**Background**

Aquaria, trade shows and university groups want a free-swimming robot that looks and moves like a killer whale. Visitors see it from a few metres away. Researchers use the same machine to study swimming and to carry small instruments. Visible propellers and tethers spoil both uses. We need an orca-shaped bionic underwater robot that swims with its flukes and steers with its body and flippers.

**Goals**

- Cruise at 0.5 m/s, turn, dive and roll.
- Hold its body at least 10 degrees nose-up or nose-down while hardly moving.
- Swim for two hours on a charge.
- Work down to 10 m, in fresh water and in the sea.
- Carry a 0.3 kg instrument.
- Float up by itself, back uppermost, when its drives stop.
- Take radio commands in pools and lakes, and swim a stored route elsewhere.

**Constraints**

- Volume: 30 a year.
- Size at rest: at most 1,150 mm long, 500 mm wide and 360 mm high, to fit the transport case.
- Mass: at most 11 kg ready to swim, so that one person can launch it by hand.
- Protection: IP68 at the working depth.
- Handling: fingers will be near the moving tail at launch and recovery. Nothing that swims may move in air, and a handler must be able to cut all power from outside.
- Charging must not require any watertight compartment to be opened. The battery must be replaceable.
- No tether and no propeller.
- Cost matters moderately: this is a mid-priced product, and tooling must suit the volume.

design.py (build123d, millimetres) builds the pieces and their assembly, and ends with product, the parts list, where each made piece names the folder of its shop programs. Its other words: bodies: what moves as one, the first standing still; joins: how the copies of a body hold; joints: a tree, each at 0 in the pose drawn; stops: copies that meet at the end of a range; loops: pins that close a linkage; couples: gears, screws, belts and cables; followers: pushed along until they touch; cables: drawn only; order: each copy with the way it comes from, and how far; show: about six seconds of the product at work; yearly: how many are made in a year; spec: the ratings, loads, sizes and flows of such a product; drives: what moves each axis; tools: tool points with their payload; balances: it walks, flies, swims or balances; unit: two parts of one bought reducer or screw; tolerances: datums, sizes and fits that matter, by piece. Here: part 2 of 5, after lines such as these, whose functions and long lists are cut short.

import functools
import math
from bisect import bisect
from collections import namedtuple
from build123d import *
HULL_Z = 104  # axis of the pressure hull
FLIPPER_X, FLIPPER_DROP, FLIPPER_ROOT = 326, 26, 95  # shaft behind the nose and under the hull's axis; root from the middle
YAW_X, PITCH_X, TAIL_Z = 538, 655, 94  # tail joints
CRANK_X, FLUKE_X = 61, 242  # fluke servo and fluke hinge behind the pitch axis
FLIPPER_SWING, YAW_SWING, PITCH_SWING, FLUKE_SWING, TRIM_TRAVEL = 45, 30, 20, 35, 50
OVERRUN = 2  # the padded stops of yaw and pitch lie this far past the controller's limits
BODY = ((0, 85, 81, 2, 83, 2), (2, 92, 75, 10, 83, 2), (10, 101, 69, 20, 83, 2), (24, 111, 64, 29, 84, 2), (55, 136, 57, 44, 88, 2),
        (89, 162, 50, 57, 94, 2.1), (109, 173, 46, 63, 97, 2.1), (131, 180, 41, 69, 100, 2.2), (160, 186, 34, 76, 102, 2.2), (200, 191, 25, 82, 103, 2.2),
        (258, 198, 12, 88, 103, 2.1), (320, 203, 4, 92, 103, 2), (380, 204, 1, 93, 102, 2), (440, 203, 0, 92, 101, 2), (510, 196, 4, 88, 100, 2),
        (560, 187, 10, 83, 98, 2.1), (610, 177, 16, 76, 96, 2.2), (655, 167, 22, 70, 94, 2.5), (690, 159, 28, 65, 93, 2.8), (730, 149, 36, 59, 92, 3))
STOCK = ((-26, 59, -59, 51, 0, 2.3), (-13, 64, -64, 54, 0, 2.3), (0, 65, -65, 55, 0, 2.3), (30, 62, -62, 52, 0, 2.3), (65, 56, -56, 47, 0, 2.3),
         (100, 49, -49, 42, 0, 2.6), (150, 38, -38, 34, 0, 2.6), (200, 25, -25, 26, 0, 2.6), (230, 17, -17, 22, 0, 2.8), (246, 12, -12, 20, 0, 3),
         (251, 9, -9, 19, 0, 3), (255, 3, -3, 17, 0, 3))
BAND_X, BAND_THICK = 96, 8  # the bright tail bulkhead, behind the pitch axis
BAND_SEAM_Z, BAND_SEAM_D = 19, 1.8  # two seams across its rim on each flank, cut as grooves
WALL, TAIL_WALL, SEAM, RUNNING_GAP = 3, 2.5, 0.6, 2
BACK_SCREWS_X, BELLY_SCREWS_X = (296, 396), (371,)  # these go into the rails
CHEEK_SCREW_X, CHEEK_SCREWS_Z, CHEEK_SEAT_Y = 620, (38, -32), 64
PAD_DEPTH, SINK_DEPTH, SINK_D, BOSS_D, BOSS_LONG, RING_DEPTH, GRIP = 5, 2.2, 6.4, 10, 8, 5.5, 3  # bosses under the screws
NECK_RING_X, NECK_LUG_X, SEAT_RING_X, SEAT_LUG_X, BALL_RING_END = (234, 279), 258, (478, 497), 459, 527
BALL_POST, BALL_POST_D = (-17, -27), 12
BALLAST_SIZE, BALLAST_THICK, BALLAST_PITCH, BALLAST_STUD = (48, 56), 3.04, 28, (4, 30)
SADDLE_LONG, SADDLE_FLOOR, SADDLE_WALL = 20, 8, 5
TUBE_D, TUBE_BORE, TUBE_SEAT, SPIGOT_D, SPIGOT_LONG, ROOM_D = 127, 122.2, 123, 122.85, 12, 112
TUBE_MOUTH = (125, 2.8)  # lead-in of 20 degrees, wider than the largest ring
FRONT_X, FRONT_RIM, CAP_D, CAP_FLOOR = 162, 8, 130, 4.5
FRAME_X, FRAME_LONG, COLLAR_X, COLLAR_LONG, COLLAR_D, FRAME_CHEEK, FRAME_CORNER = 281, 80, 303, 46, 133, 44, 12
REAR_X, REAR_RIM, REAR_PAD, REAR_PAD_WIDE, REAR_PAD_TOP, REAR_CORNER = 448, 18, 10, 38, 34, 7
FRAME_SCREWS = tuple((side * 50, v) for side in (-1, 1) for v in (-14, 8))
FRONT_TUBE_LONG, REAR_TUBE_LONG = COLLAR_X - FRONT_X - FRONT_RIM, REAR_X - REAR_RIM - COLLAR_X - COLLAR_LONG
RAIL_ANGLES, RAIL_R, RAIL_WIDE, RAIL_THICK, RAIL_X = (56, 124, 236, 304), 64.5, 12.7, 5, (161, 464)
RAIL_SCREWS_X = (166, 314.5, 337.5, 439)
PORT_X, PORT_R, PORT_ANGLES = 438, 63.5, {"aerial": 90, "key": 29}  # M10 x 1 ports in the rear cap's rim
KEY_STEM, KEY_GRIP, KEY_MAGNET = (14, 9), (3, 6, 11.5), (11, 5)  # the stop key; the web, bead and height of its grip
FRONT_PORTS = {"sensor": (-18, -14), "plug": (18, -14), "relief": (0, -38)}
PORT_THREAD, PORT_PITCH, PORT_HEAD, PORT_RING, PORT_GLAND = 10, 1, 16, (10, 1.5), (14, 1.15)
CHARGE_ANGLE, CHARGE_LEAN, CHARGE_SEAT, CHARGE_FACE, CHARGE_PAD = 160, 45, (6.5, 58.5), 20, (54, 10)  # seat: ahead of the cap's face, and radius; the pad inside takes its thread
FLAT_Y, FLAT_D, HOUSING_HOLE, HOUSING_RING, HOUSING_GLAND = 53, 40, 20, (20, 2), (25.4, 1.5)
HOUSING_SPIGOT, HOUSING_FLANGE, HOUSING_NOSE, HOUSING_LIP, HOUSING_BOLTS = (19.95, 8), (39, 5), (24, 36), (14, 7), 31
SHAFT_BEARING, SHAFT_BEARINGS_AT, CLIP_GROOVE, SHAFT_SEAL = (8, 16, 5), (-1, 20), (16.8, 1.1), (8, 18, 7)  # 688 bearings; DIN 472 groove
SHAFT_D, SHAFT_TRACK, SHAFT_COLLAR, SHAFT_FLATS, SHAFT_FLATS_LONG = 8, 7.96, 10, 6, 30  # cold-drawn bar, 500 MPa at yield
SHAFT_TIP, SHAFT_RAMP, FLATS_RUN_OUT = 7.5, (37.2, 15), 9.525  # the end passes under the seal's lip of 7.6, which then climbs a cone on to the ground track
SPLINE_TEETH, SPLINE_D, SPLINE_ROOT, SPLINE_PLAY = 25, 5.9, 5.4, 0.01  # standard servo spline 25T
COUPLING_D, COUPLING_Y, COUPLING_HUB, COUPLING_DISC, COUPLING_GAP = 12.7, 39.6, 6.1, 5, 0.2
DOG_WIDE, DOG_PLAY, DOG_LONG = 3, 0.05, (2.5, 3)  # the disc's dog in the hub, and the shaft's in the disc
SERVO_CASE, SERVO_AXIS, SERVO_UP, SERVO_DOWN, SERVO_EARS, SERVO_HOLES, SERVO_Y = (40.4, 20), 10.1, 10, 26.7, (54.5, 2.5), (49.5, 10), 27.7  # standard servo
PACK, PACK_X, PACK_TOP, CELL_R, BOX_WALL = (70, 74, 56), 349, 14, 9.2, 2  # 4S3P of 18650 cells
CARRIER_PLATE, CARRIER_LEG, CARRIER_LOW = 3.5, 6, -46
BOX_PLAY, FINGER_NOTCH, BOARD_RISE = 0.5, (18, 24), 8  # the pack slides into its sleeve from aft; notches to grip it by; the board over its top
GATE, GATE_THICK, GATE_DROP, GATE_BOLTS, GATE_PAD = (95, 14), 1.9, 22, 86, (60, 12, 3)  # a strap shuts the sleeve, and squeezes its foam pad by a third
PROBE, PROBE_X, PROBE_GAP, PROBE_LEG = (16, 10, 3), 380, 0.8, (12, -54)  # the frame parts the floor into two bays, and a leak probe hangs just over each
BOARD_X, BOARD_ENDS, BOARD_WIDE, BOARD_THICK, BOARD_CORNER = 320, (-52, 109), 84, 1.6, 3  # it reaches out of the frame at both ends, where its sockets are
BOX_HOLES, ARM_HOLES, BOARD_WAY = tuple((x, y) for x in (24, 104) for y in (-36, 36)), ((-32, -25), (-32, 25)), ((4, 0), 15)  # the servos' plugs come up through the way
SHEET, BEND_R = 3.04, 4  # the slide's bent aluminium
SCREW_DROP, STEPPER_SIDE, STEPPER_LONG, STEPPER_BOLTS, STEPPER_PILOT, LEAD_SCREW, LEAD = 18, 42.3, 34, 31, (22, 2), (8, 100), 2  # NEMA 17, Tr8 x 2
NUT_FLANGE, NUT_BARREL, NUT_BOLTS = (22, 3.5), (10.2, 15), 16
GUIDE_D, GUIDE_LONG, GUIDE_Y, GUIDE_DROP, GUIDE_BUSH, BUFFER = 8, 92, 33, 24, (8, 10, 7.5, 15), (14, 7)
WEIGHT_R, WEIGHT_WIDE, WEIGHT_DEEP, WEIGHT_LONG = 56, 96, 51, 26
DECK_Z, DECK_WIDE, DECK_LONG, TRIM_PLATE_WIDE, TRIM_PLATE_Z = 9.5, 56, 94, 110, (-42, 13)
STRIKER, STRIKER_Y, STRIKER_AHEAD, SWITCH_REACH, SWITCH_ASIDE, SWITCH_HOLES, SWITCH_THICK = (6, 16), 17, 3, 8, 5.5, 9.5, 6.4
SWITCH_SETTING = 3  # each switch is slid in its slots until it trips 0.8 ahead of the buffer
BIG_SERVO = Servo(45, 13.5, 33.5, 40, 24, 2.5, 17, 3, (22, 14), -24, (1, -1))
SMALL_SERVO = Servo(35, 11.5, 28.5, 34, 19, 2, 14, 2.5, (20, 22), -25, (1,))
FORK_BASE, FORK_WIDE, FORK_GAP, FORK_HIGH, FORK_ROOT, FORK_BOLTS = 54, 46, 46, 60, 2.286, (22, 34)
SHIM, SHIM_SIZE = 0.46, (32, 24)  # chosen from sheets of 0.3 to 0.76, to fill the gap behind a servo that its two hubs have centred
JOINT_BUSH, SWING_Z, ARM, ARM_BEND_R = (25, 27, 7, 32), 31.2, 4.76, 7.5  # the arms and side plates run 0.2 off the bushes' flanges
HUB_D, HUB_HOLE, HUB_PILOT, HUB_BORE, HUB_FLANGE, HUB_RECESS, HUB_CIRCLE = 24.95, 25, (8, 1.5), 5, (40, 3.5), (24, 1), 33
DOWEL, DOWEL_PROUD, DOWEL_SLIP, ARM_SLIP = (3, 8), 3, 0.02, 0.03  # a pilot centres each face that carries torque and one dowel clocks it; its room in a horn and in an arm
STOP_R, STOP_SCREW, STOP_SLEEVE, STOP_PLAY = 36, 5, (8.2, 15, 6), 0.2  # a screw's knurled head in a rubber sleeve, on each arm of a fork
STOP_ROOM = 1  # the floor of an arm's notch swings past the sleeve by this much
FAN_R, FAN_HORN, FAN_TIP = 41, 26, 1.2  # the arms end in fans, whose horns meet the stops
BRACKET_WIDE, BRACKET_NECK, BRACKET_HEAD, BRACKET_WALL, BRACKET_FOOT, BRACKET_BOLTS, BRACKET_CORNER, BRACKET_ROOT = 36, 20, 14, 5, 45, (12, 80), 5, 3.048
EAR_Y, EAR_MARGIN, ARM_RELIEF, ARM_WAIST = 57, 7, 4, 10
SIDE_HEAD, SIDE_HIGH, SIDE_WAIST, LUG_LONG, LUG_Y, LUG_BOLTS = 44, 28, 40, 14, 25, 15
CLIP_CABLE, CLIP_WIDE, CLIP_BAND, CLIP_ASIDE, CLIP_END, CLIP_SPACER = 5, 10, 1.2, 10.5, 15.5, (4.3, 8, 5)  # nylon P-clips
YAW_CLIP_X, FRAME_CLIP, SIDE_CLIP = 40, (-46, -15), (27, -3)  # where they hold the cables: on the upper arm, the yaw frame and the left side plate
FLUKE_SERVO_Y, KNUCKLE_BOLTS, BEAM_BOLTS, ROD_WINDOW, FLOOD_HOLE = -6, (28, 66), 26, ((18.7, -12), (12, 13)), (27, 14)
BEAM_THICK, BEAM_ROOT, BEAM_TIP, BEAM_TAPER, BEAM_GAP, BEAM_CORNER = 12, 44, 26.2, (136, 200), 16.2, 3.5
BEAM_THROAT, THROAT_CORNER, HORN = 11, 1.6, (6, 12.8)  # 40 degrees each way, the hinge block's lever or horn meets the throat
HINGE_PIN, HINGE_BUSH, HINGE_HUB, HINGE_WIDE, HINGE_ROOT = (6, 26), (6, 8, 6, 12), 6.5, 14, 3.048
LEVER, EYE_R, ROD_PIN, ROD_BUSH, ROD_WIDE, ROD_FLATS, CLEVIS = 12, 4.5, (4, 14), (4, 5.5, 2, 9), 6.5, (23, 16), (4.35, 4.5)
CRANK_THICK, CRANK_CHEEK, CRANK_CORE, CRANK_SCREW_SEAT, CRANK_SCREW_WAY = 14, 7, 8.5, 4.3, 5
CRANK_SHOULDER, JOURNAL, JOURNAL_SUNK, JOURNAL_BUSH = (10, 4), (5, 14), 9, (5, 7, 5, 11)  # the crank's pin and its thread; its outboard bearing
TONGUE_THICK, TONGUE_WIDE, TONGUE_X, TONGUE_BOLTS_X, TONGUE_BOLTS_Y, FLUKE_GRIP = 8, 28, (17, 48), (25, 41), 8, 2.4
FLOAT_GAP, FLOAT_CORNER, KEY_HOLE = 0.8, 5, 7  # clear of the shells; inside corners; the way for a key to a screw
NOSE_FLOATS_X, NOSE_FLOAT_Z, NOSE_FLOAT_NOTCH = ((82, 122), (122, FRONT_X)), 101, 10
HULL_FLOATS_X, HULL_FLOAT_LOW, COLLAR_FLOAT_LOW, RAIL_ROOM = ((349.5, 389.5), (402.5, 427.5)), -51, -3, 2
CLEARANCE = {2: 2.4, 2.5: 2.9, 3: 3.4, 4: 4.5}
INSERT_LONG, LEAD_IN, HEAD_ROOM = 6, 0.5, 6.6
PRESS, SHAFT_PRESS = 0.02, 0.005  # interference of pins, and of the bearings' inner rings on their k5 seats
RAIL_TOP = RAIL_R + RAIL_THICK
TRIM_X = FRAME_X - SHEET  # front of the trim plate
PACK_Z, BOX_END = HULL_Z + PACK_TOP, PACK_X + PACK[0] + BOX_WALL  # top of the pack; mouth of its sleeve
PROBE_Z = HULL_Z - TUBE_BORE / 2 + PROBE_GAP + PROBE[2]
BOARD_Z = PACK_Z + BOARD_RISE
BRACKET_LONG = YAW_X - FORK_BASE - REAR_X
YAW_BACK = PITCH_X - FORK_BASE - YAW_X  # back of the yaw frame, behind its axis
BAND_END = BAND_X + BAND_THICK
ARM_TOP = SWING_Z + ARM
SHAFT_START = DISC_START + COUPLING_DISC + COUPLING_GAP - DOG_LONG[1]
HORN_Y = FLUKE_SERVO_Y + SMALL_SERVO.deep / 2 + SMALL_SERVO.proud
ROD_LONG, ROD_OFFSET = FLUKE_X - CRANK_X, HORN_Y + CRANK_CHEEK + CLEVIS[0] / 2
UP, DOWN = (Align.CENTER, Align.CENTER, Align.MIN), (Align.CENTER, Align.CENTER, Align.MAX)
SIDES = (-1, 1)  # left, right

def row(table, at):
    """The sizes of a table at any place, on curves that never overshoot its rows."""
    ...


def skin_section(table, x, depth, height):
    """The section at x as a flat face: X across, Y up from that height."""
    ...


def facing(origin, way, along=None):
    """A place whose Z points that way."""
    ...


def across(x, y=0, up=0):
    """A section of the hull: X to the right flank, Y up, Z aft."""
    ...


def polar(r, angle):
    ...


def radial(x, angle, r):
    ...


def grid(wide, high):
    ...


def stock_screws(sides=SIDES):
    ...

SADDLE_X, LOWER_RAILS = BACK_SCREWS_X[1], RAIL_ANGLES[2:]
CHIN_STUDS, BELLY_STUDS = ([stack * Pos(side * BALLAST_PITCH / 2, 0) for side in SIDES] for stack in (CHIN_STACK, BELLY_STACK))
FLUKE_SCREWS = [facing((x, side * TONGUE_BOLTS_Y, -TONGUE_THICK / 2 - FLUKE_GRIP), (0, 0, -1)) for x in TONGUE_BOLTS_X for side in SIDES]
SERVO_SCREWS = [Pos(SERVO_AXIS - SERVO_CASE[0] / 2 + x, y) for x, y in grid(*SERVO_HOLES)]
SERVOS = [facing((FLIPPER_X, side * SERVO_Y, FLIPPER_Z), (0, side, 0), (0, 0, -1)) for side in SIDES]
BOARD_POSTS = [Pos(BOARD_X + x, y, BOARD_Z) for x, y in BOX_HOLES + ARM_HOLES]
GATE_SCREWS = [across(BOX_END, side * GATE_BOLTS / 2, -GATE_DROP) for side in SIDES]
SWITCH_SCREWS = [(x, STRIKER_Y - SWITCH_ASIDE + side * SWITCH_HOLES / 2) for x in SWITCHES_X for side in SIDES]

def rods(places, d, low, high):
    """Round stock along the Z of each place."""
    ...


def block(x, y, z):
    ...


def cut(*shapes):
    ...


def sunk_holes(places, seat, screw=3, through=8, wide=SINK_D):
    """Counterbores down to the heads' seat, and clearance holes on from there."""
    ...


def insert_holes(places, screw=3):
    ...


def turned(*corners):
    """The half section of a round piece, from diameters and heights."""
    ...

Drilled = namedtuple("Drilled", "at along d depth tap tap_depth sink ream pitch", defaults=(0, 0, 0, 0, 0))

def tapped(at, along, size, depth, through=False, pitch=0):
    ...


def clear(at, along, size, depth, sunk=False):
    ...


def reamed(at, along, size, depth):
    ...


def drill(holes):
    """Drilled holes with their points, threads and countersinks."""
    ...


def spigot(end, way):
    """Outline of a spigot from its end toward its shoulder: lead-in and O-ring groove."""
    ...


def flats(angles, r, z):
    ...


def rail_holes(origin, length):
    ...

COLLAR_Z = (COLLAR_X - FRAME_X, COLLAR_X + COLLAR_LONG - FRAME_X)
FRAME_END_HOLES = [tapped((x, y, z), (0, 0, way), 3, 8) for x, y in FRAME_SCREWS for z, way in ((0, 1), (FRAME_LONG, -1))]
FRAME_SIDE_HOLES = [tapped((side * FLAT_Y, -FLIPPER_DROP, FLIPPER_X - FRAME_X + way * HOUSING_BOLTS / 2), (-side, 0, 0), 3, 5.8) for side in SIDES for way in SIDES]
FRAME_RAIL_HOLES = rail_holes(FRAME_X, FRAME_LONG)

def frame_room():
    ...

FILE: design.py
def make_centre_frame():
    sides = [facing((side * FLAT_Y, -FLIPPER_DROP, FLIPPER_X - FRAME_X), (side, 0, 0)) for side in SIDES]
    with BuildPart() as frame:
        revolve(turned((0, 0), *spigot(0, 1), (SPIGOT_D, COLLAR_Z[0]), (COLLAR_D, COLLAR_Z[0]), (COLLAR_D, COLLAR_Z[1]), (SPIGOT_D, COLLAR_Z[1]),
                       *spigot(FRAME_LONG, -1)[::-1], (0, FRAME_LONG)), Axis.Z)
        extrude(frame_room(), FRAME_LONG, mode=Mode.SUBTRACT)
        cut(flats(RAIL_ANGLES, RAIL_R, (0, FRAME_LONG)))
        cut(rods(sides, FLAT_D, 0, 20))
        cut(rods(sides, HOUSING_GLAND[0], -HOUSING_GLAND[1], 1))
        cut(rods(sides, HOUSING_HOLE, FRAME_CHEEK - FLAT_Y - 3, 1))
        drill(FRAME_END_HOLES + FRAME_SIDE_HOLES + FRAME_RAIL_HOLES)
    return frame.part


def tube_seat(end, way):
    """Outline of a tube's bored end, with a lead-in for the O-ring."""
    deep = COLLAR_Z[0] + 1
    return [(TUBE_MOUTH[0], end), (TUBE_SEAT, end + way * TUBE_MOUTH[1]), (TUBE_SEAT, end + way * deep), (TUBE_BORE, end + way * (deep + 1.5))]


def hull_tube(length):
    with BuildPart() as tube:
        revolve(turned((TUBE_D, 0), (TUBE_D, length), *tube_seat(length, -1), *tube_seat(0, 1)[::-1]), Axis.Z)
    return tube.part


def make_front_tube():
    return hull_tube(FRONT_TUBE_LONG)


def make_rear_tube():
    return hull_tube(REAR_TUBE_LONG)


def cap_blank(rim, floor):
    """A cup with its outer face on z = 0 and its spigot up."""
    top = rim + SPIGOT_LONG
    return turned((0, 0), (CAP_D - 2 * LEAD_IN, 0), (CAP_D, LEAD_IN), (CAP_D, rim), (SPIGOT_D, rim), *spigot(top, -1)[::-1], (ROOM_D, top), (ROOM_D, floor), (0, floor))


FRONT_CAP_HOLES = rail_holes(FRONT_X, FRONT_RIM)
FRONT_PORT_HOLES = [tapped((x, y, 0), (0, 0, 1), PORT_THREAD, CAP_FLOOR, True, PORT_PITCH) for x, y in FRONT_PORTS.values()]


def make_front_cap():
    with BuildPart() as cap:
        revolve(cap_blank(FRONT_RIM, CAP_FLOOR), Axis.Z)
        cut(flats(RAIL_ANGLES, RAIL_R, (-1, FRONT_RIM + 1)))
        drill(FRONT_CAP_HOLES + FRONT_PORT_HOLES)
    return cap.part


# The rear cap faces the other way: its X points to the left flank
REAR_PORT_ANGLES = [180 - angle for angle in PORT_ANGLES.values()]
REAR_CAP_HOLES = ([tapped((*polar(RAIL_R, angle), REAR_X - RAIL_SCREWS_X[-1]), (*polar(-1, angle), 0), 3, 5.8) for angle in RAIL_ANGLES]
                  + [tapped((*polar(PORT_R, angle), REAR_X - PORT_X), (*polar(-1, angle), 0), PORT_THREAD, PORT_R - ROOM_D / 2 + 0.3, True, PORT_PITCH) for angle in REAR_PORT_ANGLES])
TAIL_PORT_HOLE = tapped((0, TAIL_Z - HULL_Z, 0), (0, 0, 1), PORT_THREAD, REAR_PAD, True, PORT_PITCH)
CHARGE_PORT = Rot(0, 0, 180 - CHARGE_ANGLE) * Pos(CHARGE_SEAT[1], 0, CHARGE_SEAT[0]) * Rot(0, 90 + CHARGE_LEAN, 0)
CHARGE_PORT_HOLE = tapped(CHARGE_PORT.position, -CHARGE_PORT.z_axis.direction, PORT_THREAD, REAR_PAD, True, PORT_PITCH)
BRACKET_TAPS = [tapped((x, y + TAIL_Z - HULL_Z, 0), (0, 0, 1), 4, 6) for x, y in grid(*BRACKET_BOLTS)]


def rear_cap_pocket():
    """The floor is thinned round two pads, which take the yaw bracket's screws and the charging socket."""
    with BuildSketch() as pocket:
        Circle(ROOM_D / 2)
        with Locations((0, REAR_PAD_TOP)):
            Rectangle(REAR_PAD_WIDE, ROOM_D, align=(Align.CENTER, Align.MAX), mode=Mode.SUBTRACT)
        with Locations(polar(CHARGE_PAD[0], 180 - CHARGE_ANGLE)):
            Circle(CHARGE_PAD[1], mode=Mode.SUBTRACT)
        fillet([v for v in pocket.vertices() if abs(v.Y) > 1], REAR_CORNER)
    return pocket.sketch


def make_rear_cap():
    with BuildPart() as cap:
        revolve(cap_blank(REAR_RIM, REAR_PAD), Axis.Z)
        extrude(Pos(0, 0, CAP_FLOOR) * rear_cap_pocket(), REAR_PAD - CAP_FLOOR, mode=Mode.SUBTRACT)
        cut(flats(RAIL_ANGLES, RAIL_R, (-1, REAR_RIM + 1)))
        cut(flats(REAR_PORT_ANGLES, PORT_R, (-1, REAR_RIM + 1)))
        cut(rods([CHARGE_PORT], CHARGE_FACE, 0, CHARGE_FACE))
        drill([*REAR_CAP_HOLES, TAIL_PORT_HOLE, CHARGE_PORT_HOLE, *BRACKET_TAPS])
    return cap.part


RAIL_HOLES = ([clear((x - RAIL_X[0], 0, RAIL_THICK), (0, 0, -1), 3, RAIL_THICK, sunk=True) for x in RAIL_SCREWS_X]
              + [tapped((x - RAIL_X[0], 0, RAIL_THICK), (0, 0, -1), 3, RAIL_THICK, True) for x in (NECK_LUG_X, *BACK_SCREWS_X, *BELLY_SCREWS_X, SEAT_LUG_X)])


def make_rail():
    with BuildPart() as rail:
        Box(RAIL_X[1] - RAIL_X[0], RAIL_WIDE, RAIL_THICK, align=(Align.MIN, Align.CENTER, Align.MIN))
        drill(RAIL_HOLES)
    return rail.part


# ================================================================ flipper drives
HOUSING_HOLES = [clear((side * HOUSING_BOLTS / 2, 0, HOUSING_FLANGE[1]), (0, 0, -1), 3, HOUSING_FLANGE[1]) for side in SIDES]
CLIP_Z, SEAL_Z = SHAFT_BEARINGS_AT[1] + SHAFT_BEARING[2], HOUSING_NOSE[1] - SHAFT_SEAL[2] - 0.5


def housing_spigot():
    pilot, low = HOUSING_SPIGOT
    return [(pilot - 2 * LEAD_IN, -low), (pilot, LEAD_IN - low), (pilot, 0), (HOUSING_FLANGE[0], 0)]


def housing_nose():
    (nose, top), (flange, thick) = HOUSING_NOSE, HOUSING_FLANGE
    return [(nose - 2 * LEAD_IN, top), (nose, top - LEAD_IN), (nose, thick), (flange, thick)]


def housing_bore():
    """From the mouth in: the seal's seat, the bearings' seat, and the lip that they stop on."""
    top, seal, seat, floor = HOUSING_NOSE[1], SHAFT_SEAL[1], SHAFT_BEARING[1], HOUSING_LIP[1] - HOUSING_SPIGOT[1]
    return [(seal + 0.6, top), (seal, top - 0.8), (seal, SEAL_Z), (seat + 0.6, SEAL_Z), (seat, SEAL_Z - 0.3), (seat, floor), (HOUSING_LIP[0], floor)]


def make_seal_housing():
    with BuildPart() as housing:
        revolve(turned(*housing_spigot(), *housing_nose()[::-1], *housing_bore(), (HOUSING_LIP[0], -HOUSING_SPIGOT[1])), Axis.Z)
        cut(rods([Pos()], CLIP_GROOVE[0], CLIP_Z, CLIP_Z + CLIP_GROOVE[1]))
        drill(HOUSING_HOLES)
    return housing.part


def spline_corners(grow=0):
    return [polar((SPLINE_ROOT if k % 2 else SPLINE_D) / 2 + grow, 180 * k / SPLINE_TEETH) for k in range(2 * SPLINE_TEETH)]


SHAFT_SHOULDER = FLIPPER_ROOT - FLAT_Y
SHAFT_END = SHAFT_SHOULDER + SHAFT_FLATS_LONG
SHAFT_COLLAR_Z = (SHAFT_BEARINGS_AT[0] + SHAFT_BEARING[2], SHAFT_BEARINGS_AT[1] - 0.1)
SHAFT_HOLES = [tapped((0, SHAFT_FLATS / 2, SHAFT_END - SHAFT_FLATS_LONG / 2), (0, -1, 0), 3, SHAFT_FLATS, True)]


def shaft_ends(stock=0):
    """Each end's outline, as far as the collar, with stock on what is ground; the outer bearing passes over the seal's track without touching."""
    (inner, outer), (ramp, slope), d, track = SHAFT_COLLAR_Z, SHAFT_RAMP, SHAFT_D + SHAFT_PRESS + stock, SHAFT_TRACK + stock
    rise = 1 / (2 * math.tan(math.radians(slope)))
    cone = [(SHAFT_TIP, ramp + (SHAFT_TRACK - SHAFT_TIP) * rise), (track, ramp - stock * rise)]
    return ([(SHAFT_D - 2 * LEAD_IN, SHAFT_START), (d, SHAFT_START + LEAD_IN), (d, inner), (SHAFT_COLLAR, inner)],
            [(SHAFT_TIP - 2 * LEAD_IN, SHAFT_END), (SHAFT_TIP, SHAFT_END - 3 * LEAD_IN), *cone, (track, CLIP_Z + LEAD_IN), (d, CLIP_Z), (d, outer), (SHAFT_COLLAR, outer)])


def make_flipper_shaft():
    inner, outer = shaft_ends()
    with BuildPart() as shaft:
        revolve(turned((0, SHAFT_START), *inner, *outer[::-1], (0, SHAFT_END)), Axis.Z)
        with BuildSketch(Plane.YZ):  # the flats run out in a curve, so that no shoulder meets the seal
            with Locations(*((side * (SHAFT_FLATS / 2 + FLATS_RUN_OUT), SHAFT_END) for side in SIDES)):
                SlotCenterToCenter(2 * SHAFT_FLATS_LONG, 2 * FLATS_RUN_OUT, rotation=90)
        extrude(amount=SHAFT_D, both=True, mode=Mode.SUBTRACT)
        with BuildSketch(Plane.YZ):  # the dog for the coupling, with its lead-in
            with Locations((0, SHAFT_START)):
                Polygon((DOG_WIDE / 2 - LEAD_IN, 0), (SHAFT_D, 0), (SHAFT_D, DOG_LONG[1]), (DOG_WIDE / 2, DOG_LONG[1]), (DOG_WIDE / 2, LEAD_IN), align=None)
            mirror(about=Plane.YZ)
        extrude(amount=SHAFT_D, both=True, mode=Mode.SUBTRACT)
        drill(SHAFT_HOLES)
    return shaft.part


def make_coupling_hub():
    """It is pushed on to the spline of the centred servo; the controller takes up what is left of a tooth."""
    with BuildPart() as hub:
        with BuildSketch():
            Circle(COUPLING_D / 2)
            Polygon(*spline_corners(SPLINE_PLAY), align=None, mode=Mode.SUBTRACT)
        extrude(amount=COUPLING_HUB)
        with Locations((0, 0, COUPLING_HUB)):
            Box(DOG_WIDE + DOG_PLAY, 2 * COUPLING_D, DOG_LONG[0], align=DOWN, mode=Mode.SUBTRACT)
    return hub.part


def make_coupling_disc():
    with BuildPart() as disc:
        with BuildSketch():
            Circle(COUPLING_D / 2)
        extrude(amount=COUPLING_DISC)
        with BuildSketch():
            Circle(COUPLING_D / 2)
            Rectangle(DOG_WIDE, 2 * COUPLING_D, mode=Mode.INTERSECT)
        extrude(amount=-DOG_LONG[0])
        chamfer(disc.edges().filter_by(Axis.Y).group_by(Axis.Z)[0], LEAD_IN)
        with Locations((0, 0, COUPLING_DISC)):
            Box(2 * COUPLING_D, DOG_WIDE + DOG_PLAY, DOG_LONG[1], align=DOWN, mode=Mode.SUBTRACT)
    return disc.part


def make_carrier():
    """Holds both flipper servos inside the frame, the pack in a sleeve behind them and the board over all."""
    box_x, legs = PACK_X - BOX_WALL, [sorted((side * SERVO_Y, side * (SERVO_Y - CARRIER_LEG))) for side in SIDES]
    wide, high, middle, roof = PACK[1] + 2 * BOX_PLAY, PACK[2] + BOX_PLAY, PACK_TOP - (PACK[2] - BOX_PLAY) / 2, PACK_Z + BOX_PLAY + BOX_WALL
    with BuildPart() as carrier:
        with BuildSketch(Plane(across(box_x, 0, middle))):
            RectangleRounded(wide + 2 * BOX_WALL, high + 2 * BOX_WALL, CELL_R + BOX_WALL)
        extrude(amount=BOX_END - box_x)
        with BuildSketch(Plane(across(FRAME_X + FRAME_LONG))):
            with Locations((0, (FRAME_SCREWS[0][1] + FRAME_SCREWS[1][1]) / 2)):
                RectangleRounded(2 * FRAME_SCREWS[-1][0] + 10, FRAME_SCREWS[1][1] - FRAME_SCREWS[0][1] + 10, 4)
            with Locations(*FRAME_SCREWS):
                Circle(CLEARANCE[3] / 2, mode=Mode.SUBTRACT)
        extrude(amount=CARRIER_PLATE)
        add([block((FLIPPER_X - SERVO_CASE[1] / 2, box_x + 1), y, (HULL_Z + CARRIER_LOW, PACK_Z)) for y in legs])
        add([block((BOARD_X + ARM_HOLES[0][0], FLIPPER_X), y, (PACK_Z - BOSS_LONG, PACK_Z)) for y in legs])
        add(rods(BOARD_POSTS, BOSS_D, -BOARD_RISE - BOSS_LONG, 0))
        add([block((-BOSS_D - 2, 0), (-BOSS_D / 2 + 1, BOSS_D / 2 - 1), (-BOARD_RISE - BOSS_LONG, roof - BOARD_Z)).moved(post) for post in BOARD_POSTS if post.position.X > BOX_END])
        with BuildSketch(Plane(across(BOX_END, 0, -GATE_DROP))):  # lugs for the gate
            SlotCenterToCenter(GATE_BOLTS, BOSS_D - 1)
        extrude(amount=-BOSS_LONG - 2)
        add(rods([Pos(PROBE_X, 0)], BOSS_D, PROBE_Z, PACK_Z - PACK[2]))  # post for the rear leak probe
        with BuildSketch(Plane(across(PACK_X, 0, middle))):
            RectangleRounded(wide, high, CELL_R)
        extrude(amount=2 * PACK[0], mode=Mode.SUBTRACT)
        with BuildSketch(Plane.XZ):
            with Locations((BOX_END, HULL_Z - FINGER_NOTCH[0] / 3)):
                SlotOverall(2 * FINGER_NOTCH[1], FINGER_NOTCH[0])
        extrude(amount=wide, both=True, mode=Mode.SUBTRACT)
        cut([block((SERVO_AXIS - SERVO_CASE[0] - 0.25, SERVO_AXIS + 0.25), (-SERVO_CASE[1] / 2 - 0.25, SERVO_CASE[1] / 2 + 0.25), (-CARRIER_LEG - 1, 1)).moved(p) for p in SERVOS])
        insert_holes([servo * screw for servo in SERVOS for screw in SERVO_SCREWS], 4)
        insert_holes(BOARD_POSTS + GATE_SCREWS)
    return carrier.part


def make_pack_gate():
    with BuildPart() as gate:
        with BuildSketch():
            RectangleRounded(*GATE, 4)
            with GridLocations(GATE_BOLTS, 0, 2, 1):
                Circle(CLEARANCE[3] / 2, mode=Mode.SUBTRACT)
        extrude(amount=GATE_THICK)
    return gate.part


def make_control_board():
    with BuildPart() as board:
        with BuildSketch():
            with Locations((BOARD_ENDS[0], 0)):
                RectangleRounded(BOARD_ENDS[1] - BOARD_ENDS[0], BOARD_WIDE, BOARD_CORNER, align=(Align.MIN, Align.CENTER))
            with Locations(*BOX_HOLES, *ARM_HOLES):
                Circle(1.6, mode=Mode.SUBTRACT)
            with Locations(BOARD_WAY[0]):
                Circle(BOARD_WAY[1] / 2, mode=Mode.SUBTRACT)
        extrude(amount=BOARD_THICK)
    return board.part


# ================================================================ trim slide
GUIDES = [(side * GUIDE_Y, -GUIDE_DROP) for side in SIDES]
STEPPER_SCREWS = [(x, y - SCREW_DROP) for x, y in grid(STEPPER_BOLTS, STEPPER_BOLTS)]
NUT_SCREWS = [(x, y - SCREW_DROP) for x, y in (polar(NUT_BOLTS / 2, 90 * k) for k in range(4))]


def trim_plate_face():
    """The upright part, as far as the bend."""
    low, high = TRIM_PLATE_Z
    with BuildSketch() as face:
        with Locations((0, high)):
            Rectangle(TRIM_PLATE_WIDE, high - low, align=(Align.CENTER, Align.MAX))
        Circle(ROOM_D / 2 + 3, mode=Mode.INTERSECT)
        with Locations((0, DECK_Z - BEND_R - 2)):  # bend reliefs
            Rectangle(DECK_WIDE + 2 * ARM_RELIEF, 20, align=(Align.CENTER, Align.MIN), mode=Mode.SUBTRACT)
            Rectangle(DECK_WIDE, 2, align=(Align.CENTER, Align.MIN))
        for spots, d in (([(0, -SCREW_DROP)], STEPPER_PILOT[0] + 0.2), (STEPPER_SCREWS + list(FRAME_SCREWS), CLEARANCE[3]), (GUIDES, CLEARANCE[4])):
            with Locations(*spots):
                Circle(d / 2, mode=Mode.SUBTRACT)
    return face.sketch


def bend_corner(centre, quadrant, radius=BEND_R, thick=SHEET):
    """The section of a square bend."""
    with BuildSketch() as corner:
        with Locations(centre):
            Circle(radius + thick)
            Circle(radius, mode=Mode.SUBTRACT)
            Rectangle(radius + thick, radius + thick, align=[Align.MIN if way > 0 else Align.MAX for way in quadrant], mode=Mode.INTERSECT)
    return corner.sketch


def deck_face():
    """The flat part beyond the bend: X across, Y forward from the plate."""
    with BuildSketch() as deck:
        with Locations((0, BEND_R)):
            Rectangle(DECK_WIDE, DECK_LONG - BEND_R, align=(Align.CENTER, Align.MIN))
        with Locations(*((y, TRIM_X - x) for x, y in SWITCH_SCREWS)):
            SlotCenterToCenter(SWITCH_SETTING, CLEARANCE[2], rotation=90, mode=Mode.SUBTRACT)
    return deck.sketch


def make_trim_plate():
    """Carries the stepper and the guides; its deck carries the limit switches, the radio and the attitude sensor."""
    with BuildPart() as plate:
        extrude(trim_plate_face(), SHEET)
        extrude(Plane.YZ * bend_corner((DECK_Z - BEND_R, -BEND_R), (1, 1)), DECK_WIDE / 2, both=True)
        extrude(Plane((0, DECK_Z, 0), (1, 0, 0), (0, 1, 0)) * deck_face(), SHEET, dir=(0, 1, 0))
    return plate.part


def make_end_plate():
    """Ties the guides; its leg carries the front leak probe."""
    with BuildPart() as plate:
        with BuildSketch():
            with Locations((0, (-GUIDE_DROP - SCREW_DROP) / 2)):
                RectangleRounded(2 * GUIDE_Y + BUFFER[0] + 2, 24, 5)
            with Locations((0, PROBE_LEG[1])):
                RectangleRounded(PROBE_LEG[0], -GUIDE_DROP - PROBE_LEG[1], 3, align=(Align.CENTER, Align.MIN))
            with Locations(*GUIDES):
                Circle(CLEARANCE[4] / 2, mode=Mode.SUBTRACT)
            with Locations((0, -SCREW_DROP)):
                Circle(LEAD_SCREW[0] / 2 + 1, mode=Mode.SUBTRACT)
        extrude(amount=SHEET)
    return plate.part


WEIGHT_BORES = [reamed((x, y, WEIGHT_LONG / 2), (0, 0, -1), GUIDE_BUSH[1], WEIGHT_LONG) for x, y in GUIDES]
WEIGHT_SCREW_HOLE = Drilled((0, -SCREW_DROP, WEIGHT_LONG / 2), (0, 0, -1), NUT_BARREL[0] + 0.2, WEIGHT_LONG + 1)
WEIGHT_NUT_HOLES = [clear((x, y, way * WEIGHT_LONG / 2), (0, 0, -way), 3, WEIGHT_LONG / 2) for way in SIDES for x, y in NUT_SCREWS]
STRIKER_HOLE = reamed((STRIKER_Y, 0, -STRIKER_AHEAD), (0, -1, 0), STRIKER[0] - PRESS, STRIKER[1] / 2)


def weight_outline():
    with BuildSketch() as outline:
        Rectangle(WEIGHT_WIDE, WEIGHT_DEEP, align=(Align.CENTER, Align.MAX))
        Circle(WEIGHT_R, mode=Mode.INTERSECT)
    return outline.sketch


def make_trim_weight():
    with BuildPart() as weight:
        extrude(weight_outline(), WEIGHT_LONG / 2, both=True)
        drill([*WEIGHT_BORES, WEIGHT_SCREW_HOLE, *WEIGHT_NUT_HOLES, STRIKER_HOLE])
    return weight.part


# ================================================================ ballast and stop key
def make_ballast_plate():
    with BuildPart() as plate:
        with BuildSketch():
            RectangleRounded(*BALLAST_SIZE, 6)
            with GridLocations(BALLAST_PITCH, 0, 2, 1):
                Circle(2.5, mode=Mode.SUBTRACT)
        extrude(amount=BALLAST_THICK)
    return plate.part


def make_ballast_saddle():
    """A trough that bridges the lower rails; the belly's plates hang under it."""
    def flank(r, floor):
        """From the floor out to the edge of the rail."""
        out, along = polar(1, LOWER_RAILS[1]), polar(1, LOWER_RAILS[1] + 90)
        return [(r * out[0] + s * along[0], r * out[1] + s * along[1]) for s in ((-floor - r * out[1]) / along[1], RAIL_WIDE / 2)]

    inner, outer = flank(RAIL_TOP, RAIL_R), flank(RAIL_TOP + SADDLE_WALL, RAIL_R + SADDLE_FLOOR)
    half = outer + inner[::-1]
    with BuildPart() as saddle:
        with BuildSketch(Plane(across(SADDLE_X))):
            Polygon(*half, *((-y, z) for y, z in half[::-1]), align=None)
        extrude(amount=SADDLE_LONG / 2, both=True)
        sunk_holes([radial(SADDLE_X, angle, RAIL_TOP) for angle in LOWER_RAILS], GRIP)
        insert_holes(BELLY_STUDS, 4)
    return saddle.part


def make_stop_key():
    """Its sealed magnet clings to the switch and holds the supply on; two fingers pull it out by its bead. It has no eye, and nothing of it stands out for weed to catch."""
    (stem, long), (web, bead, high) = KEY_STEM, KEY_GRIP
    with BuildPart() as key:
        with BuildSketch(Plane.YZ):
            Rectangle(stem, long, align=(Align.CENTER, Align.MIN))
            Rectangle(web, long + high - bead / 2, align=(Align.CENTER, Align.MIN))
            with Locations((0, long + high - bead / 2)):
                Circle(bead / 2)
        extrude(amount=stem, both=True)
        revolve(turned((0, 0), (stem - 2 * LEAD_IN, 0), (stem, LEAD_IN), (stem, long + high + 1), (0, long + high + 1)), Axis.Z, mode=Mode.INTERSECT)
        Cylinder(KEY_MAGNET[0] / 2 + 0.1, KEY_MAGNET[1], align=UP, mode=Mode.SUBTRACT)
    return key.part


# ================================================================ tail
def disc_screws(servo):
    return [polar(servo.circle / 2, 45 + 90 * k) for k in range(4)]


def dowel_seat(servo):
    """In the face that lies on a servo's horn."""
    return reamed((servo.circle / 2, 0, 0), (0, 0, 1), DOWEL[0] - PRESS, DOWEL[1] - DOWEL_PROUD)


def horn_pilot():
    pilot, low = HUB_PILOT
    return [(pilot - 0.65, -low), (pilot - 0.05, 0.3 - low), (pilot - 0.05, 0)]


BRACKET_HOLES = ([clear((0, y, z), (-1, 0, 0), 4, BRACKET_WALL) for y, z in grid(*FORK_BOLTS)]
                 + [Drilled((0, y, z), (-1, 0, 0), HEAD_ROOM, BRACKET_WALL + 1) for y, z in grid(*BIG_SERVO.holes)]
                 + [clear((-BRACKET_LONG, y, z), (1, 0, 0), 4, BRACKET_WALL) for y, z in grid(*BRACKET_BOLTS)])


def bracket_outline():
    """A hat that stands on the rear cap, over the tail's cable entry."""
    outer, inner, foot = FORK_HIGH / 2, FORK_HIGH / 2 - BRACKET_WALL, BRACKET_WALL - BRACKET_LONG
    half = [(0, outer), (foot, outer), (foot, BRACKET_FOOT), (-BRACKET_LONG, BRACKET_FOOT), (-BRACKET_LONG, inner), (-BRACKET_WALL, inner)]
    with BuildSketch() as outline:
        Polygon(*half, *((x, -z) for x, z in half[::-1]), align=None)
        fillet([v for v in outline.vertices() if (round(v.X), round(abs(v.Y))) in ((foot, outer), (-BRACKET_WALL, inner))], BRACKET_CORNER)
    return outline.sketch


def make_yaw_bracket():
    """Its neck is narrow where the ball ring's window swings past."""
    with BuildPart() as bracket:
        extrude(Plane.XZ * bracket_outline(), BRACKET_WIDE / 2, both=True)
        with BuildSketch():
            with Locations(*((-BRACKET_HEAD - BRACKET_LONG, side * (BRACKET_NECK + BRACKET_WIDE) / 2) for side in SIDES)):
                RectangleRounded(2 * BRACKET_LONG, BRACKET_WIDE, BRACKET_ROOT)
        extrude(amount=BRACKET_FOOT, both=True, mode=Mode.SUBTRACT)
        drill(BRACKET_HOLES)
    return bracket.part


FORK_BORE, FORK_FLOOR = JOINT_BUSH[1], BIG_SERVO.reach + SHIM
FORK_BASE_HOLES = ([tapped((-FORK_BASE, y, z), (1, 0, 0), 4, FORK_BASE - FORK_FLOOR, True) for y, z in grid(*FORK_BOLTS)]
                   + [clear((-FORK_BASE, y, z), (1, 0, 0), 3, FORK_BASE - FORK_FLOOR) for y, z in grid(*BIG_SERVO.holes)])  # the servo floats sideways into line with its hubs

FORK_STOP_HOLES = [tapped((-STOP_R, 0, way * FORK_HIGH / 2), (0, 0, -way), STOP_SCREW, (FORK_HIGH - FORK_GAP) / 2, True) for way in SIDES]


def fork_outline():
    with BuildSketch() as outline:
        Circle(FORK_WIDE / 2)
        Rectangle(FORK_BASE, FORK_WIDE, align=(Align.MAX, Align.CENTER))
    return outline.sketch


def make_fork():
    """Holds a servo, and a bush on each side of it."""
    with BuildPart() as fork:
        extrude(fork_outline(), FORK_HIGH / 2, both=True)
        Cylinder(FORK_BORE / 2, FORK_HIGH, mode=Mode.SUBTRACT)
        chamfer(fork.edges().filter_by(GeomType.CIRCLE).filter_by(lambda e: e.radius < FORK_WIDE / 2 - 1), LEAD_IN)
        with BuildSketch(Plane.XZ):
            with Locations((-FORK_FLOOR, 0)):
                RectangleRounded(2 * FORK_BASE, FORK_GAP, FORK_ROOT, align=(Align.MIN, Align.CENTER))
        extrude(amount=FORK_WIDE, both=True, mode=Mode.SUBTRACT)
        drill(FORK_BASE_HOLES + FORK_STOP_HOLES)
    return fork.part


def make_servo_shim():
    with BuildPart() as shim:
        with BuildSketch():
            RectangleRounded(*SHIM_SIZE, 2)
            with GridLocations(*BIG_SERVO.holes, 2, 2):
                Circle(2, mode=Mode.SUBTRACT)
        extrude(amount=SHIM)
    return shim.part


DISC_Z = BIG_SERVO.deep / 2 + BIG_SERVO.proud
HUB_LONG = ARM_TOP - DISC_Z  # as far as its flange
HUB_TOP = HUB_LONG + HUB_FLANGE[1]
FLANGE_SCREWS = [(0, side * HUB_CIRCLE / 2) for side in SIDES]
HUB_HOLES = ([clear((x, y, 0), (0, 0, 1), 3, HUB_TOP) for x, y in disc_screws(BIG_SERVO)] + [clear((x, y, HUB_TOP), (0, 0, -1), 3, HUB_FLANGE[1]) for x, y in FLANGE_SCREWS]
             + [dowel_seat(BIG_SERVO), reamed((HUB_CIRCLE / 2, 0, HUB_TOP), (0, 0, -1), DOWEL[0] - PRESS, HUB_FLANGE[1])])


def hub_outline():
    return [*horn_pilot(), (HUB_D - 2 * LEAD_IN, 0), (HUB_D, 2 * LEAD_IN), (HUB_D, HUB_LONG), (HUB_FLANGE[0], HUB_LONG), (HUB_FLANGE[0], HUB_TOP)]


def hub_recess():
    return [(HUB_RECESS[0], HUB_TOP), (HUB_RECESS[0], HUB_TOP - HUB_RECESS[1]), (HUB_BORE, HUB_TOP - HUB_RECESS[1])]


def make_hub():
    """It is plugged in from outside, through the arm and the bush, on to the servo's horn; drawn out, it frees the servo. On the idler it has no dowels."""
    with BuildPart() as hub:
        revolve(turned((HUB_BORE, -HUB_PILOT[1]), *hub_outline(), *hub_recess()), Axis.Z)
        drill(HUB_HOLES)
    return hub.part


def fan(swing, *edge):
    """An arm whose one side runs along edge. The notch between its horns is open, so that it slides on past the padded stop."""
    tip = polar(FAN_R, 180 - swing - OVERRUN - FAN_HORN)
    half = [tip, *edge]
    notch = swing + OVERRUN - math.degrees((STOP_ROOM - STOP_PLAY / 2) / STOP_R)
    with BuildSketch() as arm:
        with BuildLine():
            Polyline(*half, *((x, -y) for x, y in half[::-1]))
            ThreePointArc(tip, (-FAN_R, 0), (tip[0], -tip[1]))
        make_face()
        SlotArc(Edge.make_three_point_arc(*(polar(STOP_R, 180 + way * notch) for way in (-1, 0, 1))), STOP_SLEEVE[1] + 2 * STOP_ROOM, mode=Mode.SUBTRACT)
        fillet([v for v in arm.vertices() if v.X < 0 and abs(math.hypot(v.X, v.Y) - FAN_R) < 0.01], FAN_TIP)
        Circle(HUB_HOLE / 2 - 1, mode=Mode.SUBTRACT)  # opened out in the jig
    return arm.sketch


def fan_holes(top, *taps):
    """The bore that the hub centres in, the screws and the dowel of its flange, and further tapped holes."""
    return ([tapped((x, y, top), (0, 0, -1), size, ARM, True) for (x, y), size in [*((spot, 3) for spot in FLANGE_SCREWS), *taps]]
            + [Drilled((0, 0, top), (0, 0, -1), HUB_HOLE - 0.5, ARM + 1, ream=HUB_HOLE), reamed((HUB_CIRCLE / 2, 0, top), (0, 0, -1), DOWEL[0] + ARM_SLIP, ARM)])


YAW_FLAT = YAW_BACK - SHEET - ARM - ARM_BEND_R  # the arms are flat as far as here
EAR_Z = (min(CHEEK_SCREWS_Z) - EAR_MARGIN, max(CHEEK_SCREWS_Z) + EAR_MARGIN)
EAR_FLAT, EAR_END = EAR_Y - SHEET - BEND_R, CHEEK_SCREW_X - YAW_X + EAR_MARGIN
CLINCH_HOLE, FRAME_CLIP_SCREW = 5.4, (FRAME_CLIP[0] + CLIP_ASIDE, FRAME_CLIP[1])
YAW_ARM_HOLES = fan_holes(ARM_TOP, (BALL_POST, 3), ((YAW_CLIP_X, CLIP_ASIDE), 4))


def yaw_arm_face():
    return fan(YAW_SWING, (ARM_WAIST, FORK_WIDE / 2), (YAW_FLAT, FORK_WIDE / 2))


def yaw_foot_face():
    with BuildSketch() as foot:
        with Locations((0, SWING_Z - ARM_BEND_R)):
            Rectangle(FORK_WIDE, SWING_Z - ARM_BEND_R - 1, align=(Align.CENTER, Align.MAX))
        with Locations(*grid(*FORK_BOLTS[::-1])[1::2]):
            Circle(CLEARANCE[4] / 2, mode=Mode.SUBTRACT)
    return foot.sketch


def make_yaw_arm():
    """Reaches forward from the yaw frame to a hub; turned over, it is the lower one."""
    with BuildPart() as arm:
        extrude(Plane.YZ.offset(YAW_FLAT + ARM_BEND_R) * yaw_foot_face(), ARM, dir=(1, 0, 0))
        extrude(Plane.XZ * bend_corner((YAW_FLAT, SWING_Z - ARM_BEND_R), (1, 1), ARM_BEND_R, ARM), FORK_WIDE / 2, both=True)
        extrude(Pos(0, 0, SWING_Z) * yaw_arm_face(), ARM, dir=(0, 0, 1))
        drill(YAW_ARM_HOLES)
    return arm.part


def yaw_base_face():
    with BuildSketch() as base:
        with Locations((0, sum(EAR_Z) / 2)):
            Rectangle(2 * EAR_FLAT, EAR_Z[1] - EAR_Z[0])
        with Locations((0, SWING_Z + 2)):  # way for the cable
            RectangleRounded(FORK_WIDE, 30, 5, align=(Align.CENTER, Align.MIN), mode=Mode.SUBTRACT)
        with Locations(*grid(*FORK_BOLTS[::-1])):
            Circle(CLEARANCE[4] / 2, mode=Mode.SUBTRACT)
        with Locations(FRAME_CLIP_SCREW):
            Circle(CLINCH_HOLE / 2, mode=Mode.SUBTRACT)
        RectangleRounded(22, 40, 5, mode=Mode.SUBTRACT)  # clears the heads of the pitch servo's screws
    return base.sketch


def yaw_ear_face():
    with BuildSketch() as ear:
        with Locations((YAW_BACK + BEND_R, sum(EAR_Z) / 2)):
            Rectangle(EAR_END - YAW_BACK - BEND_R, EAR_Z[1] - EAR_Z[0], align=(Align.MIN, Align.CENTER))
        fillet(ear.vertices().group_by(Axis.X)[-1], EAR_MARGIN - 1)
        with Locations((EAR_END, sum(EAR_Z) / 2)):  # clears the knuckle
            SlotOverall(50, 26, rotation=90, mode=Mode.SUBTRACT)
        with Locations(*((CHEEK_SCREW_X - YAW_X, z) for z in CHEEK_SCREWS_Z)):
            Circle(CLINCH_HOLE / 2, mode=Mode.SUBTRACT)
    return ear.sketch


def make_yaw_frame():
    """The pitch fork stands on its back, and its two ears reach aft to the rear shells."""
    with BuildPart() as frame:
        extrude(Plane.YZ.offset(YAW_BACK - SHEET) * yaw_base_face(), SHEET, dir=(1, 0, 0))
        for way in SIDES:
            extrude(Pos(0, 0, EAR_Z[0]) * bend_corner((YAW_BACK + BEND_R, way * EAR_FLAT), (-1, way)), EAR_Z[1] - EAR_Z[0], dir=(0, 0, 1))
            extrude(Plane.XZ.offset(-way * EAR_Y) * yaw_ear_face(), SHEET, dir=(0, -way, 0))
    return frame.part


LUG_SCREWS = [(BAND_X - LUG_LONG / 2, side * LUG_BOLTS / 2) for side in SIDES]
SIDE_PLATE_HOLES = fan_holes(ARM, ((SIDE_CLIP[0], SIDE_CLIP[1] + CLIP_ASIDE), 4)) + [reamed((CRANK_X, 0, ARM), (0, 0, -1), JOURNAL_BUSH[1], ARM)]


def side_plate_face():
    with BuildSketch() as face:
        add(fan(PITCH_SWING, (ARM_WAIST, SIDE_HEAD / 2), (SIDE_WAIST, SIDE_HIGH / 2), (BAND_X, SIDE_HIGH / 2)))
        with Locations(*LUG_SCREWS):
            Circle(CLEARANCE[4] / 2, mode=Mode.SUBTRACT)
        with Locations((SIDE_WAIST + 3, 0), (CRANK_X + 15, 0)):  # lightening holes
            Circle(SIDE_HIGH / 4, mode=Mode.SUBTRACT)
    return face.sketch


def make_side_plate():
    """The right one carries the crank's outboard bush, the left one the cable's clip."""
    with BuildPart() as plate:
        extrude(side_plate_face(), ARM, dir=(0, 0, 1))
        drill(SIDE_PLATE_HOLES)
    return plate.part


# The bulkhead's front face lies on z = 0, with X to the right flank and Y up
FLUKE_SERVO_SCREWS = [(FLUKE_SERVO_Y + y, z) for z, y in grid(*SMALL_SERVO.holes)]
BULKHEAD_HOLES = [clear((x, y, 0), (0, 0, 1), 3, BAND_THICK) for x, y in grid(*KNUCKLE_BOLTS) + FLUKE_SERVO_SCREWS]
BULKHEAD_SUNK_HOLES = [clear((side * BEAM_BOLTS / 2, 0, 0), (0, 0, 1), 4, BAND_THICK, sunk=True) for side in SIDES]
BULKHEAD_LUG_HOLES = [tapped((side * SWING_Z, y, x - BAND_X), (-side, 0, 0), 4, SWING_Z - LUG_Y, True) for side in SIDES for x, y in LUG_SCREWS]


def bulkhead_outline():
    return skin_section(STOCK, BAND_X + BAND_THICK / 2, -0.5, 0)


def band_seams():
    """Where the seams cross the rim."""
    with BuildSketch() as strip:
        add(bulkhead_outline())
        Rectangle(200, 2 * BAND_SEAM_Z, mode=Mode.INTERSECT)
    return [(v.X, v.Y) for v in strip.vertices() if abs(abs(v.Y) - BAND_SEAM_Z) < 0.01]


def bulkhead_windows():
    with BuildSketch() as windows:
        with Locations(ROD_WINDOW[0]):
            RectangleRounded(*ROD_WINDOW[1], BEAM_CORNER)
        with GridLocations(0, 2 * FLOOD_HOLE[0], 1, 2):
            SlotOverall(FLOOD_HOLE[1] + 8, FLOOD_HOLE[1], rotation=90)
    return windows.sketch


def bulkhead_lugs():
    with BuildSketch() as lugs:
        with GridLocations(SWING_Z + LUG_Y, 0, 2, 1):
            Rectangle(SWING_Z - LUG_Y, SIDE_HIGH)
    return lugs.sketch


def make_tail_bulkhead():
    with BuildPart() as bulkhead:
        extrude(bulkhead_outline(), BAND_THICK, dir=(0, 0, 1))
        extrude(bulkhead_windows(), BAND_THICK, mode=Mode.SUBTRACT)
        cut(rods([Pos(x, y) for x, y in band_seams()], BAND_SEAM_D, 0, BAND_THICK))
        extrude(bulkhead_lugs(), -LUG_LONG)
        drill(BULKHEAD_HOLES + BULKHEAD_SUNK_HOLES + BULKHEAD_LUG_HOLES)
    return bulkhead.part


BEAM_END = FLUKE_X + BEAM_THICK / 2
BEAM_HOLES = ([tapped((BAND_END, side * BEAM_BOLTS / 2, 0), (1, 0, 0), 4, 9.5) for side in SIDES]
              + [tapped(tuple(p.position), (0, -math.copysign(1, p.position.Y), 0), 3, 6.5) for p in stock_screws()]
              + [reamed((FLUKE_X, BEAM_TIP / 2, 0), (0, -1, 0), HINGE_BUSH[1], BEAM_TIP)])


def beam_outline():
    half = [(BAND_END, BEAM_ROOT / 2), (BEAM_TAPER[0], BEAM_ROOT / 2), (BEAM_TAPER[1], BEAM_TIP / 2), (BEAM_END, BEAM_TIP / 2)]
    with BuildSketch() as outline:
        Polygon(*half[::-1], *((x, -y) for x, y in half), align=None)
        fillet([v for v in outline.vertices() if round(v.X) in BEAM_TAPER], 30)
        with Locations((FLUKE_X - BEAM_THROAT, 0)):
            RectangleRounded(3 * BEAM_THROAT, BEAM_GAP, THROAT_CORNER, align=(Align.MIN, Align.CENTER), mode=Mode.SUBTRACT)
        with BuildLine():  # lightening window
            FilletPolyline((BAND_END + 17, -11), (BEAM_TAPER[0] + 10, -14), (BEAM_TAPER[1] + 8, -6), (BEAM_TAPER[1] + 8, 6), (BEAM_TAPER[0] + 10, 14), (BAND_END + 17, 11), radius=5, close=True)
        make_face(mode=Mode.SUBTRACT)
    return outline.sketch


def make_stock_beam():
    with BuildPart() as beam:
        extrude(beam_outline(), BEAM_THICK / 2, both=True)
        drill(BEAM_HOLES)
    return beam.part


CRANK_D, CRANK_TOP, PIN_SEAT = 2 * (LEVER + EYE_R), SWING_Z - 1.2 - HORN_Y, CRANK_THICK - CRANK_SHOULDER[0]
CRANK_HOLES = ([clear((x, y, 0), (0, 0, 1), 2.5, CRANK_THICK) for x, y in disc_screws(SMALL_SERVO)]
               + [dowel_seat(SMALL_SERVO), tapped((0, -LEVER, 0), (0, 0, 1), 3, PIN_SEAT, True)])
CRANK_POCKETS = [((x, y), CRANK_SCREW_WAY, CRANK_SCREW_SEAT) for x, y in disc_screws(SMALL_SERVO)] + [((0, -LEVER), ROD_PIN[0] + 0.02, PIN_SEAT)]
JOURNAL_HOLE = reamed((0, 0, CRANK_TOP), (0, 0, -1), JOURNAL[0] - PRESS, JOURNAL_SUNK)


def crank_boss():
    return [(CRANK_CORE, CRANK_TOP), (CRANK_CORE, CRANK_THICK), (CRANK_D, CRANK_THICK)]


def make_crank():
    """Two cheeks hold the rod's pin on both sides; its journal runs in the side plate, so that the rod doesn't tilt the servo's shaft."""
    with BuildPart() as crank:
        revolve(turned((0, -HUB_PILOT[1]), *horn_pilot(), (CRANK_D, 0), *crank_boss()[::-1], (0, CRANK_TOP)), Axis.Z)
        revolve(turned(*((d, CRANK_CHEEK + z) for d, z in ((CRANK_CORE, 0), (CRANK_D, 0), (CRANK_D, CLEVIS[0]), (CRANK_CORE, CLEVIS[0])))), Axis.Z, mode=Mode.SUBTRACT)
        cut([rods([Pos(*spot)], d, floor, CRANK_THICK)[0] for spot, d, floor in CRANK_POCKETS])
        drill([*CRANK_HOLES, JOURNAL_HOLE])
    return crank.part


ROD_HOLES = [reamed((x, y + SHEET / 2, 0), (0, -1, 0), ROD_BUSH[1], SHEET) for x, y in ((0, ROD_OFFSET), (ROD_LONG, 0))]


def rod_outline(length):
    """The shank lies low on its eyes, to clear the hinge block's hub."""
    with BuildSketch() as outline:
        with Locations((0, -EYE_R)):
            Rectangle(length, ROD_WIDE, align=(Align.MIN, Align.MIN))
        with Locations((0, 0), (length, 0)):
            Circle(EYE_R)
    return outline.sketch


def make_push_rod():
    """Two slight bends bring it from the crank to the middle of the stock."""
    with BuildPart() as rod:
        with BuildSketch():
            with BuildLine() as middle:
                FilletPolyline((-2 * EYE_R, ROD_OFFSET), (ROD_FLATS[0], ROD_OFFSET), (ROD_LONG - ROD_FLATS[1], 0), (ROD_LONG + 2 * EYE_R, 0), radius=BEND_R + SHEET / 2)
            add(Face(middle.wire().offset_2d(SHEET / 2)))
        extrude(amount=2 * EYE_R, both=True)
        extrude(Plane.XZ * rod_outline(ROD_LONG), 2 * ROD_OFFSET, both=True, mode=Mode.INTERSECT)
        drill(ROD_HOLES)
    return rod.part


HINGE_BORES = [reamed((0, HINGE_WIDE / 2, z), (0, -1, 0), d - PRESS, HINGE_WIDE) for z, d in ((0, HINGE_PIN[0]), (-LEVER, ROD_PIN[0]))]
TONGUE_HOLES = [tapped((p.position.X, p.position.Y, -TONGUE_THICK / 2), (0, 0, 1), 4, TONGUE_THICK, True) for p in FLUKE_SCREWS]


def hinge_profile():
    with BuildSketch() as profile:
        Circle(HINGE_HUB)
        SlotCenterPoint((0, -LEVER / 2), (0, -LEVER), 2 * EYE_R)
        Rectangle(TONGUE_X[1], TONGUE_THICK, align=(Align.MIN, Align.CENTER))
        with Locations((-EYE_R, 0)):
            RectangleRounded(*HORN, 0.8, align=(Align.MIN, Align.MIN))
        offset(amount=BEAM_CORNER)
        offset(amount=-BEAM_CORNER)
    return profile.sketch


def hinge_plan():
    half = [(-2 * HINGE_HUB, HINGE_WIDE / 2), (TONGUE_X[0], HINGE_WIDE / 2), (TONGUE_X[0], TONGUE_WIDE / 2), (TONGUE_X[1] + 2, TONGUE_WIDE / 2)]
    with BuildSketch() as plan:
        Polygon(*half[::-1], *((x, -y) for x, y in half), align=None)
        fillet([v for v in plan.vertices() if (round(v.X), round(abs(v.Y))) == (TONGUE_X[0], HINGE_WIDE / 2)], HINGE_ROOT)
    return plan.sketch


def make_hinge_block():
    """Hub, forked lever, horn for the upper stop, and the tongue that the flukes are bolted to."""
    with BuildPart() as hinge:
        extrude(Plane.XZ * hinge_profile(), TONGUE_WIDE / 2, both=True)
        extrude(hinge_plan(), 2 * LEVER, both=True, mode=Mode.INTERSECT)
        cut(block((-2 * HINGE_HUB, 2 * HINGE_HUB), (-CLEVIS[0] / 2, CLEVIS[0] / 2), (-2 * LEVER, -CLEVIS[1])))
        drill(HINGE_BORES + TONGUE_HOLES)
    return hinge.part


# ================================================================ floats
def float_section(x, height=HULL_Z):
    return skin_section(BODY, x, WALL + FLOAT_GAP, height)


def nose_slab(front, back):
    with BuildPart() as foam:
        with BuildSketch():
            add(float_section(front, NOSE_FLOAT_Z))
            Rectangle(200, 100, align=(Align.CENTER, Align.MIN), mode=Mode.INTERSECT)
            with GridLocations(2 * (row(BODY, front)[2] - WALL), 0, 2, 1):  # for the head's lugs
                Circle(NOSE_FLOAT_NOTCH + 1, mode=Mode.SUBTRACT)
            with Locations(*(Vector(polar(RAIL_TOP, angle)) + (0, HULL_Z - NOSE_FLOAT_Z) for angle in RAIL_ANGLES[:2])):  # for the ends of the rails
                Circle(NOSE_FLOAT_NOTCH - 1, mode=Mode.SUBTRACT)
        extrude(amount=back - front, dir=(0, 0, 1))
    return foam.part


def make_melon_float():
    return nose_slab(*NOSE_FLOATS_X[0])


def make_nose_float():
    return nose_slab(*NOSE_FLOATS_X[1])


def rail_notch():
    """Round the upper rail, and open toward the middle, so that a float goes on from the side."""
    out, half = RAIL_TOP + RAIL_ROOM, RAIL_WIDE / 2 + RAIL_ROOM
    corners = [Vector(r, s).rotate(Axis.Z, RAIL_ANGLES[0]) for r, s in ((RAIL_R - 10, -half), (out, -half), (out, half))]
    with BuildSketch() as notch:
        with BuildLine():
            side = FilletPolyline(*corners, corners[-1] - Vector(28, 0), radius=FLOAT_CORNER)
            Line(side @ 1, side @ 0)
        make_face()
    return notch.sketch


def lower_rail_room():
    """All that lies beyond the lower rail's upper side."""
    with BuildSketch() as room:
        with Locations(Rot(0, 0, LOWER_RAILS[1]) * Pos(0, RAIL_WIDE / 2 + RAIL_ROOM)):
            Rectangle(200, 100, align=(Align.MIN, Align.MAX))
    return room.sketch


def saddle_outline(x, bore, low=None):
    """Half a horseshoe that lies on the hull; it ends at low, or at the lower rail."""
    with BuildSketch() as outline:
        add(float_section(x))
        with Locations((0.5, low or -HULL_Z)):
            Rectangle(100, 2 * HULL_Z, align=(Align.MIN, Align.MIN), mode=Mode.INTERSECT)
        Circle(bore / 2, mode=Mode.SUBTRACT)
        if low is None:
            add(lower_rail_room(), mode=Mode.SUBTRACT)
        elif low < -bore / 4:  # a blunt tip, over the way of the shell's lower boss
            with Locations((0, low)):
                Rectangle(2 * math.sqrt(bore ** 2 / 4 - low ** 2) + 18, 40, mode=Mode.SUBTRACT)
        add(rail_notch(), mode=Mode.SUBTRACT)
    return outline.sketch


def hull_slab(front, back, low=None):
    with BuildPart() as foam:
        extrude(saddle_outline(min(front, back, key=lambda x: row(BODY, x)[2]), TUBE_D, low), back - front, dir=(0, 0, 1))
    return foam.part


def make_hull_float():
    return hull_slab(*HULL_FLOATS_X[0], HULL_FLOAT_LOW)


def make_rear_hull_float():
    return hull_slab(*HULL_FLOATS_X[1])
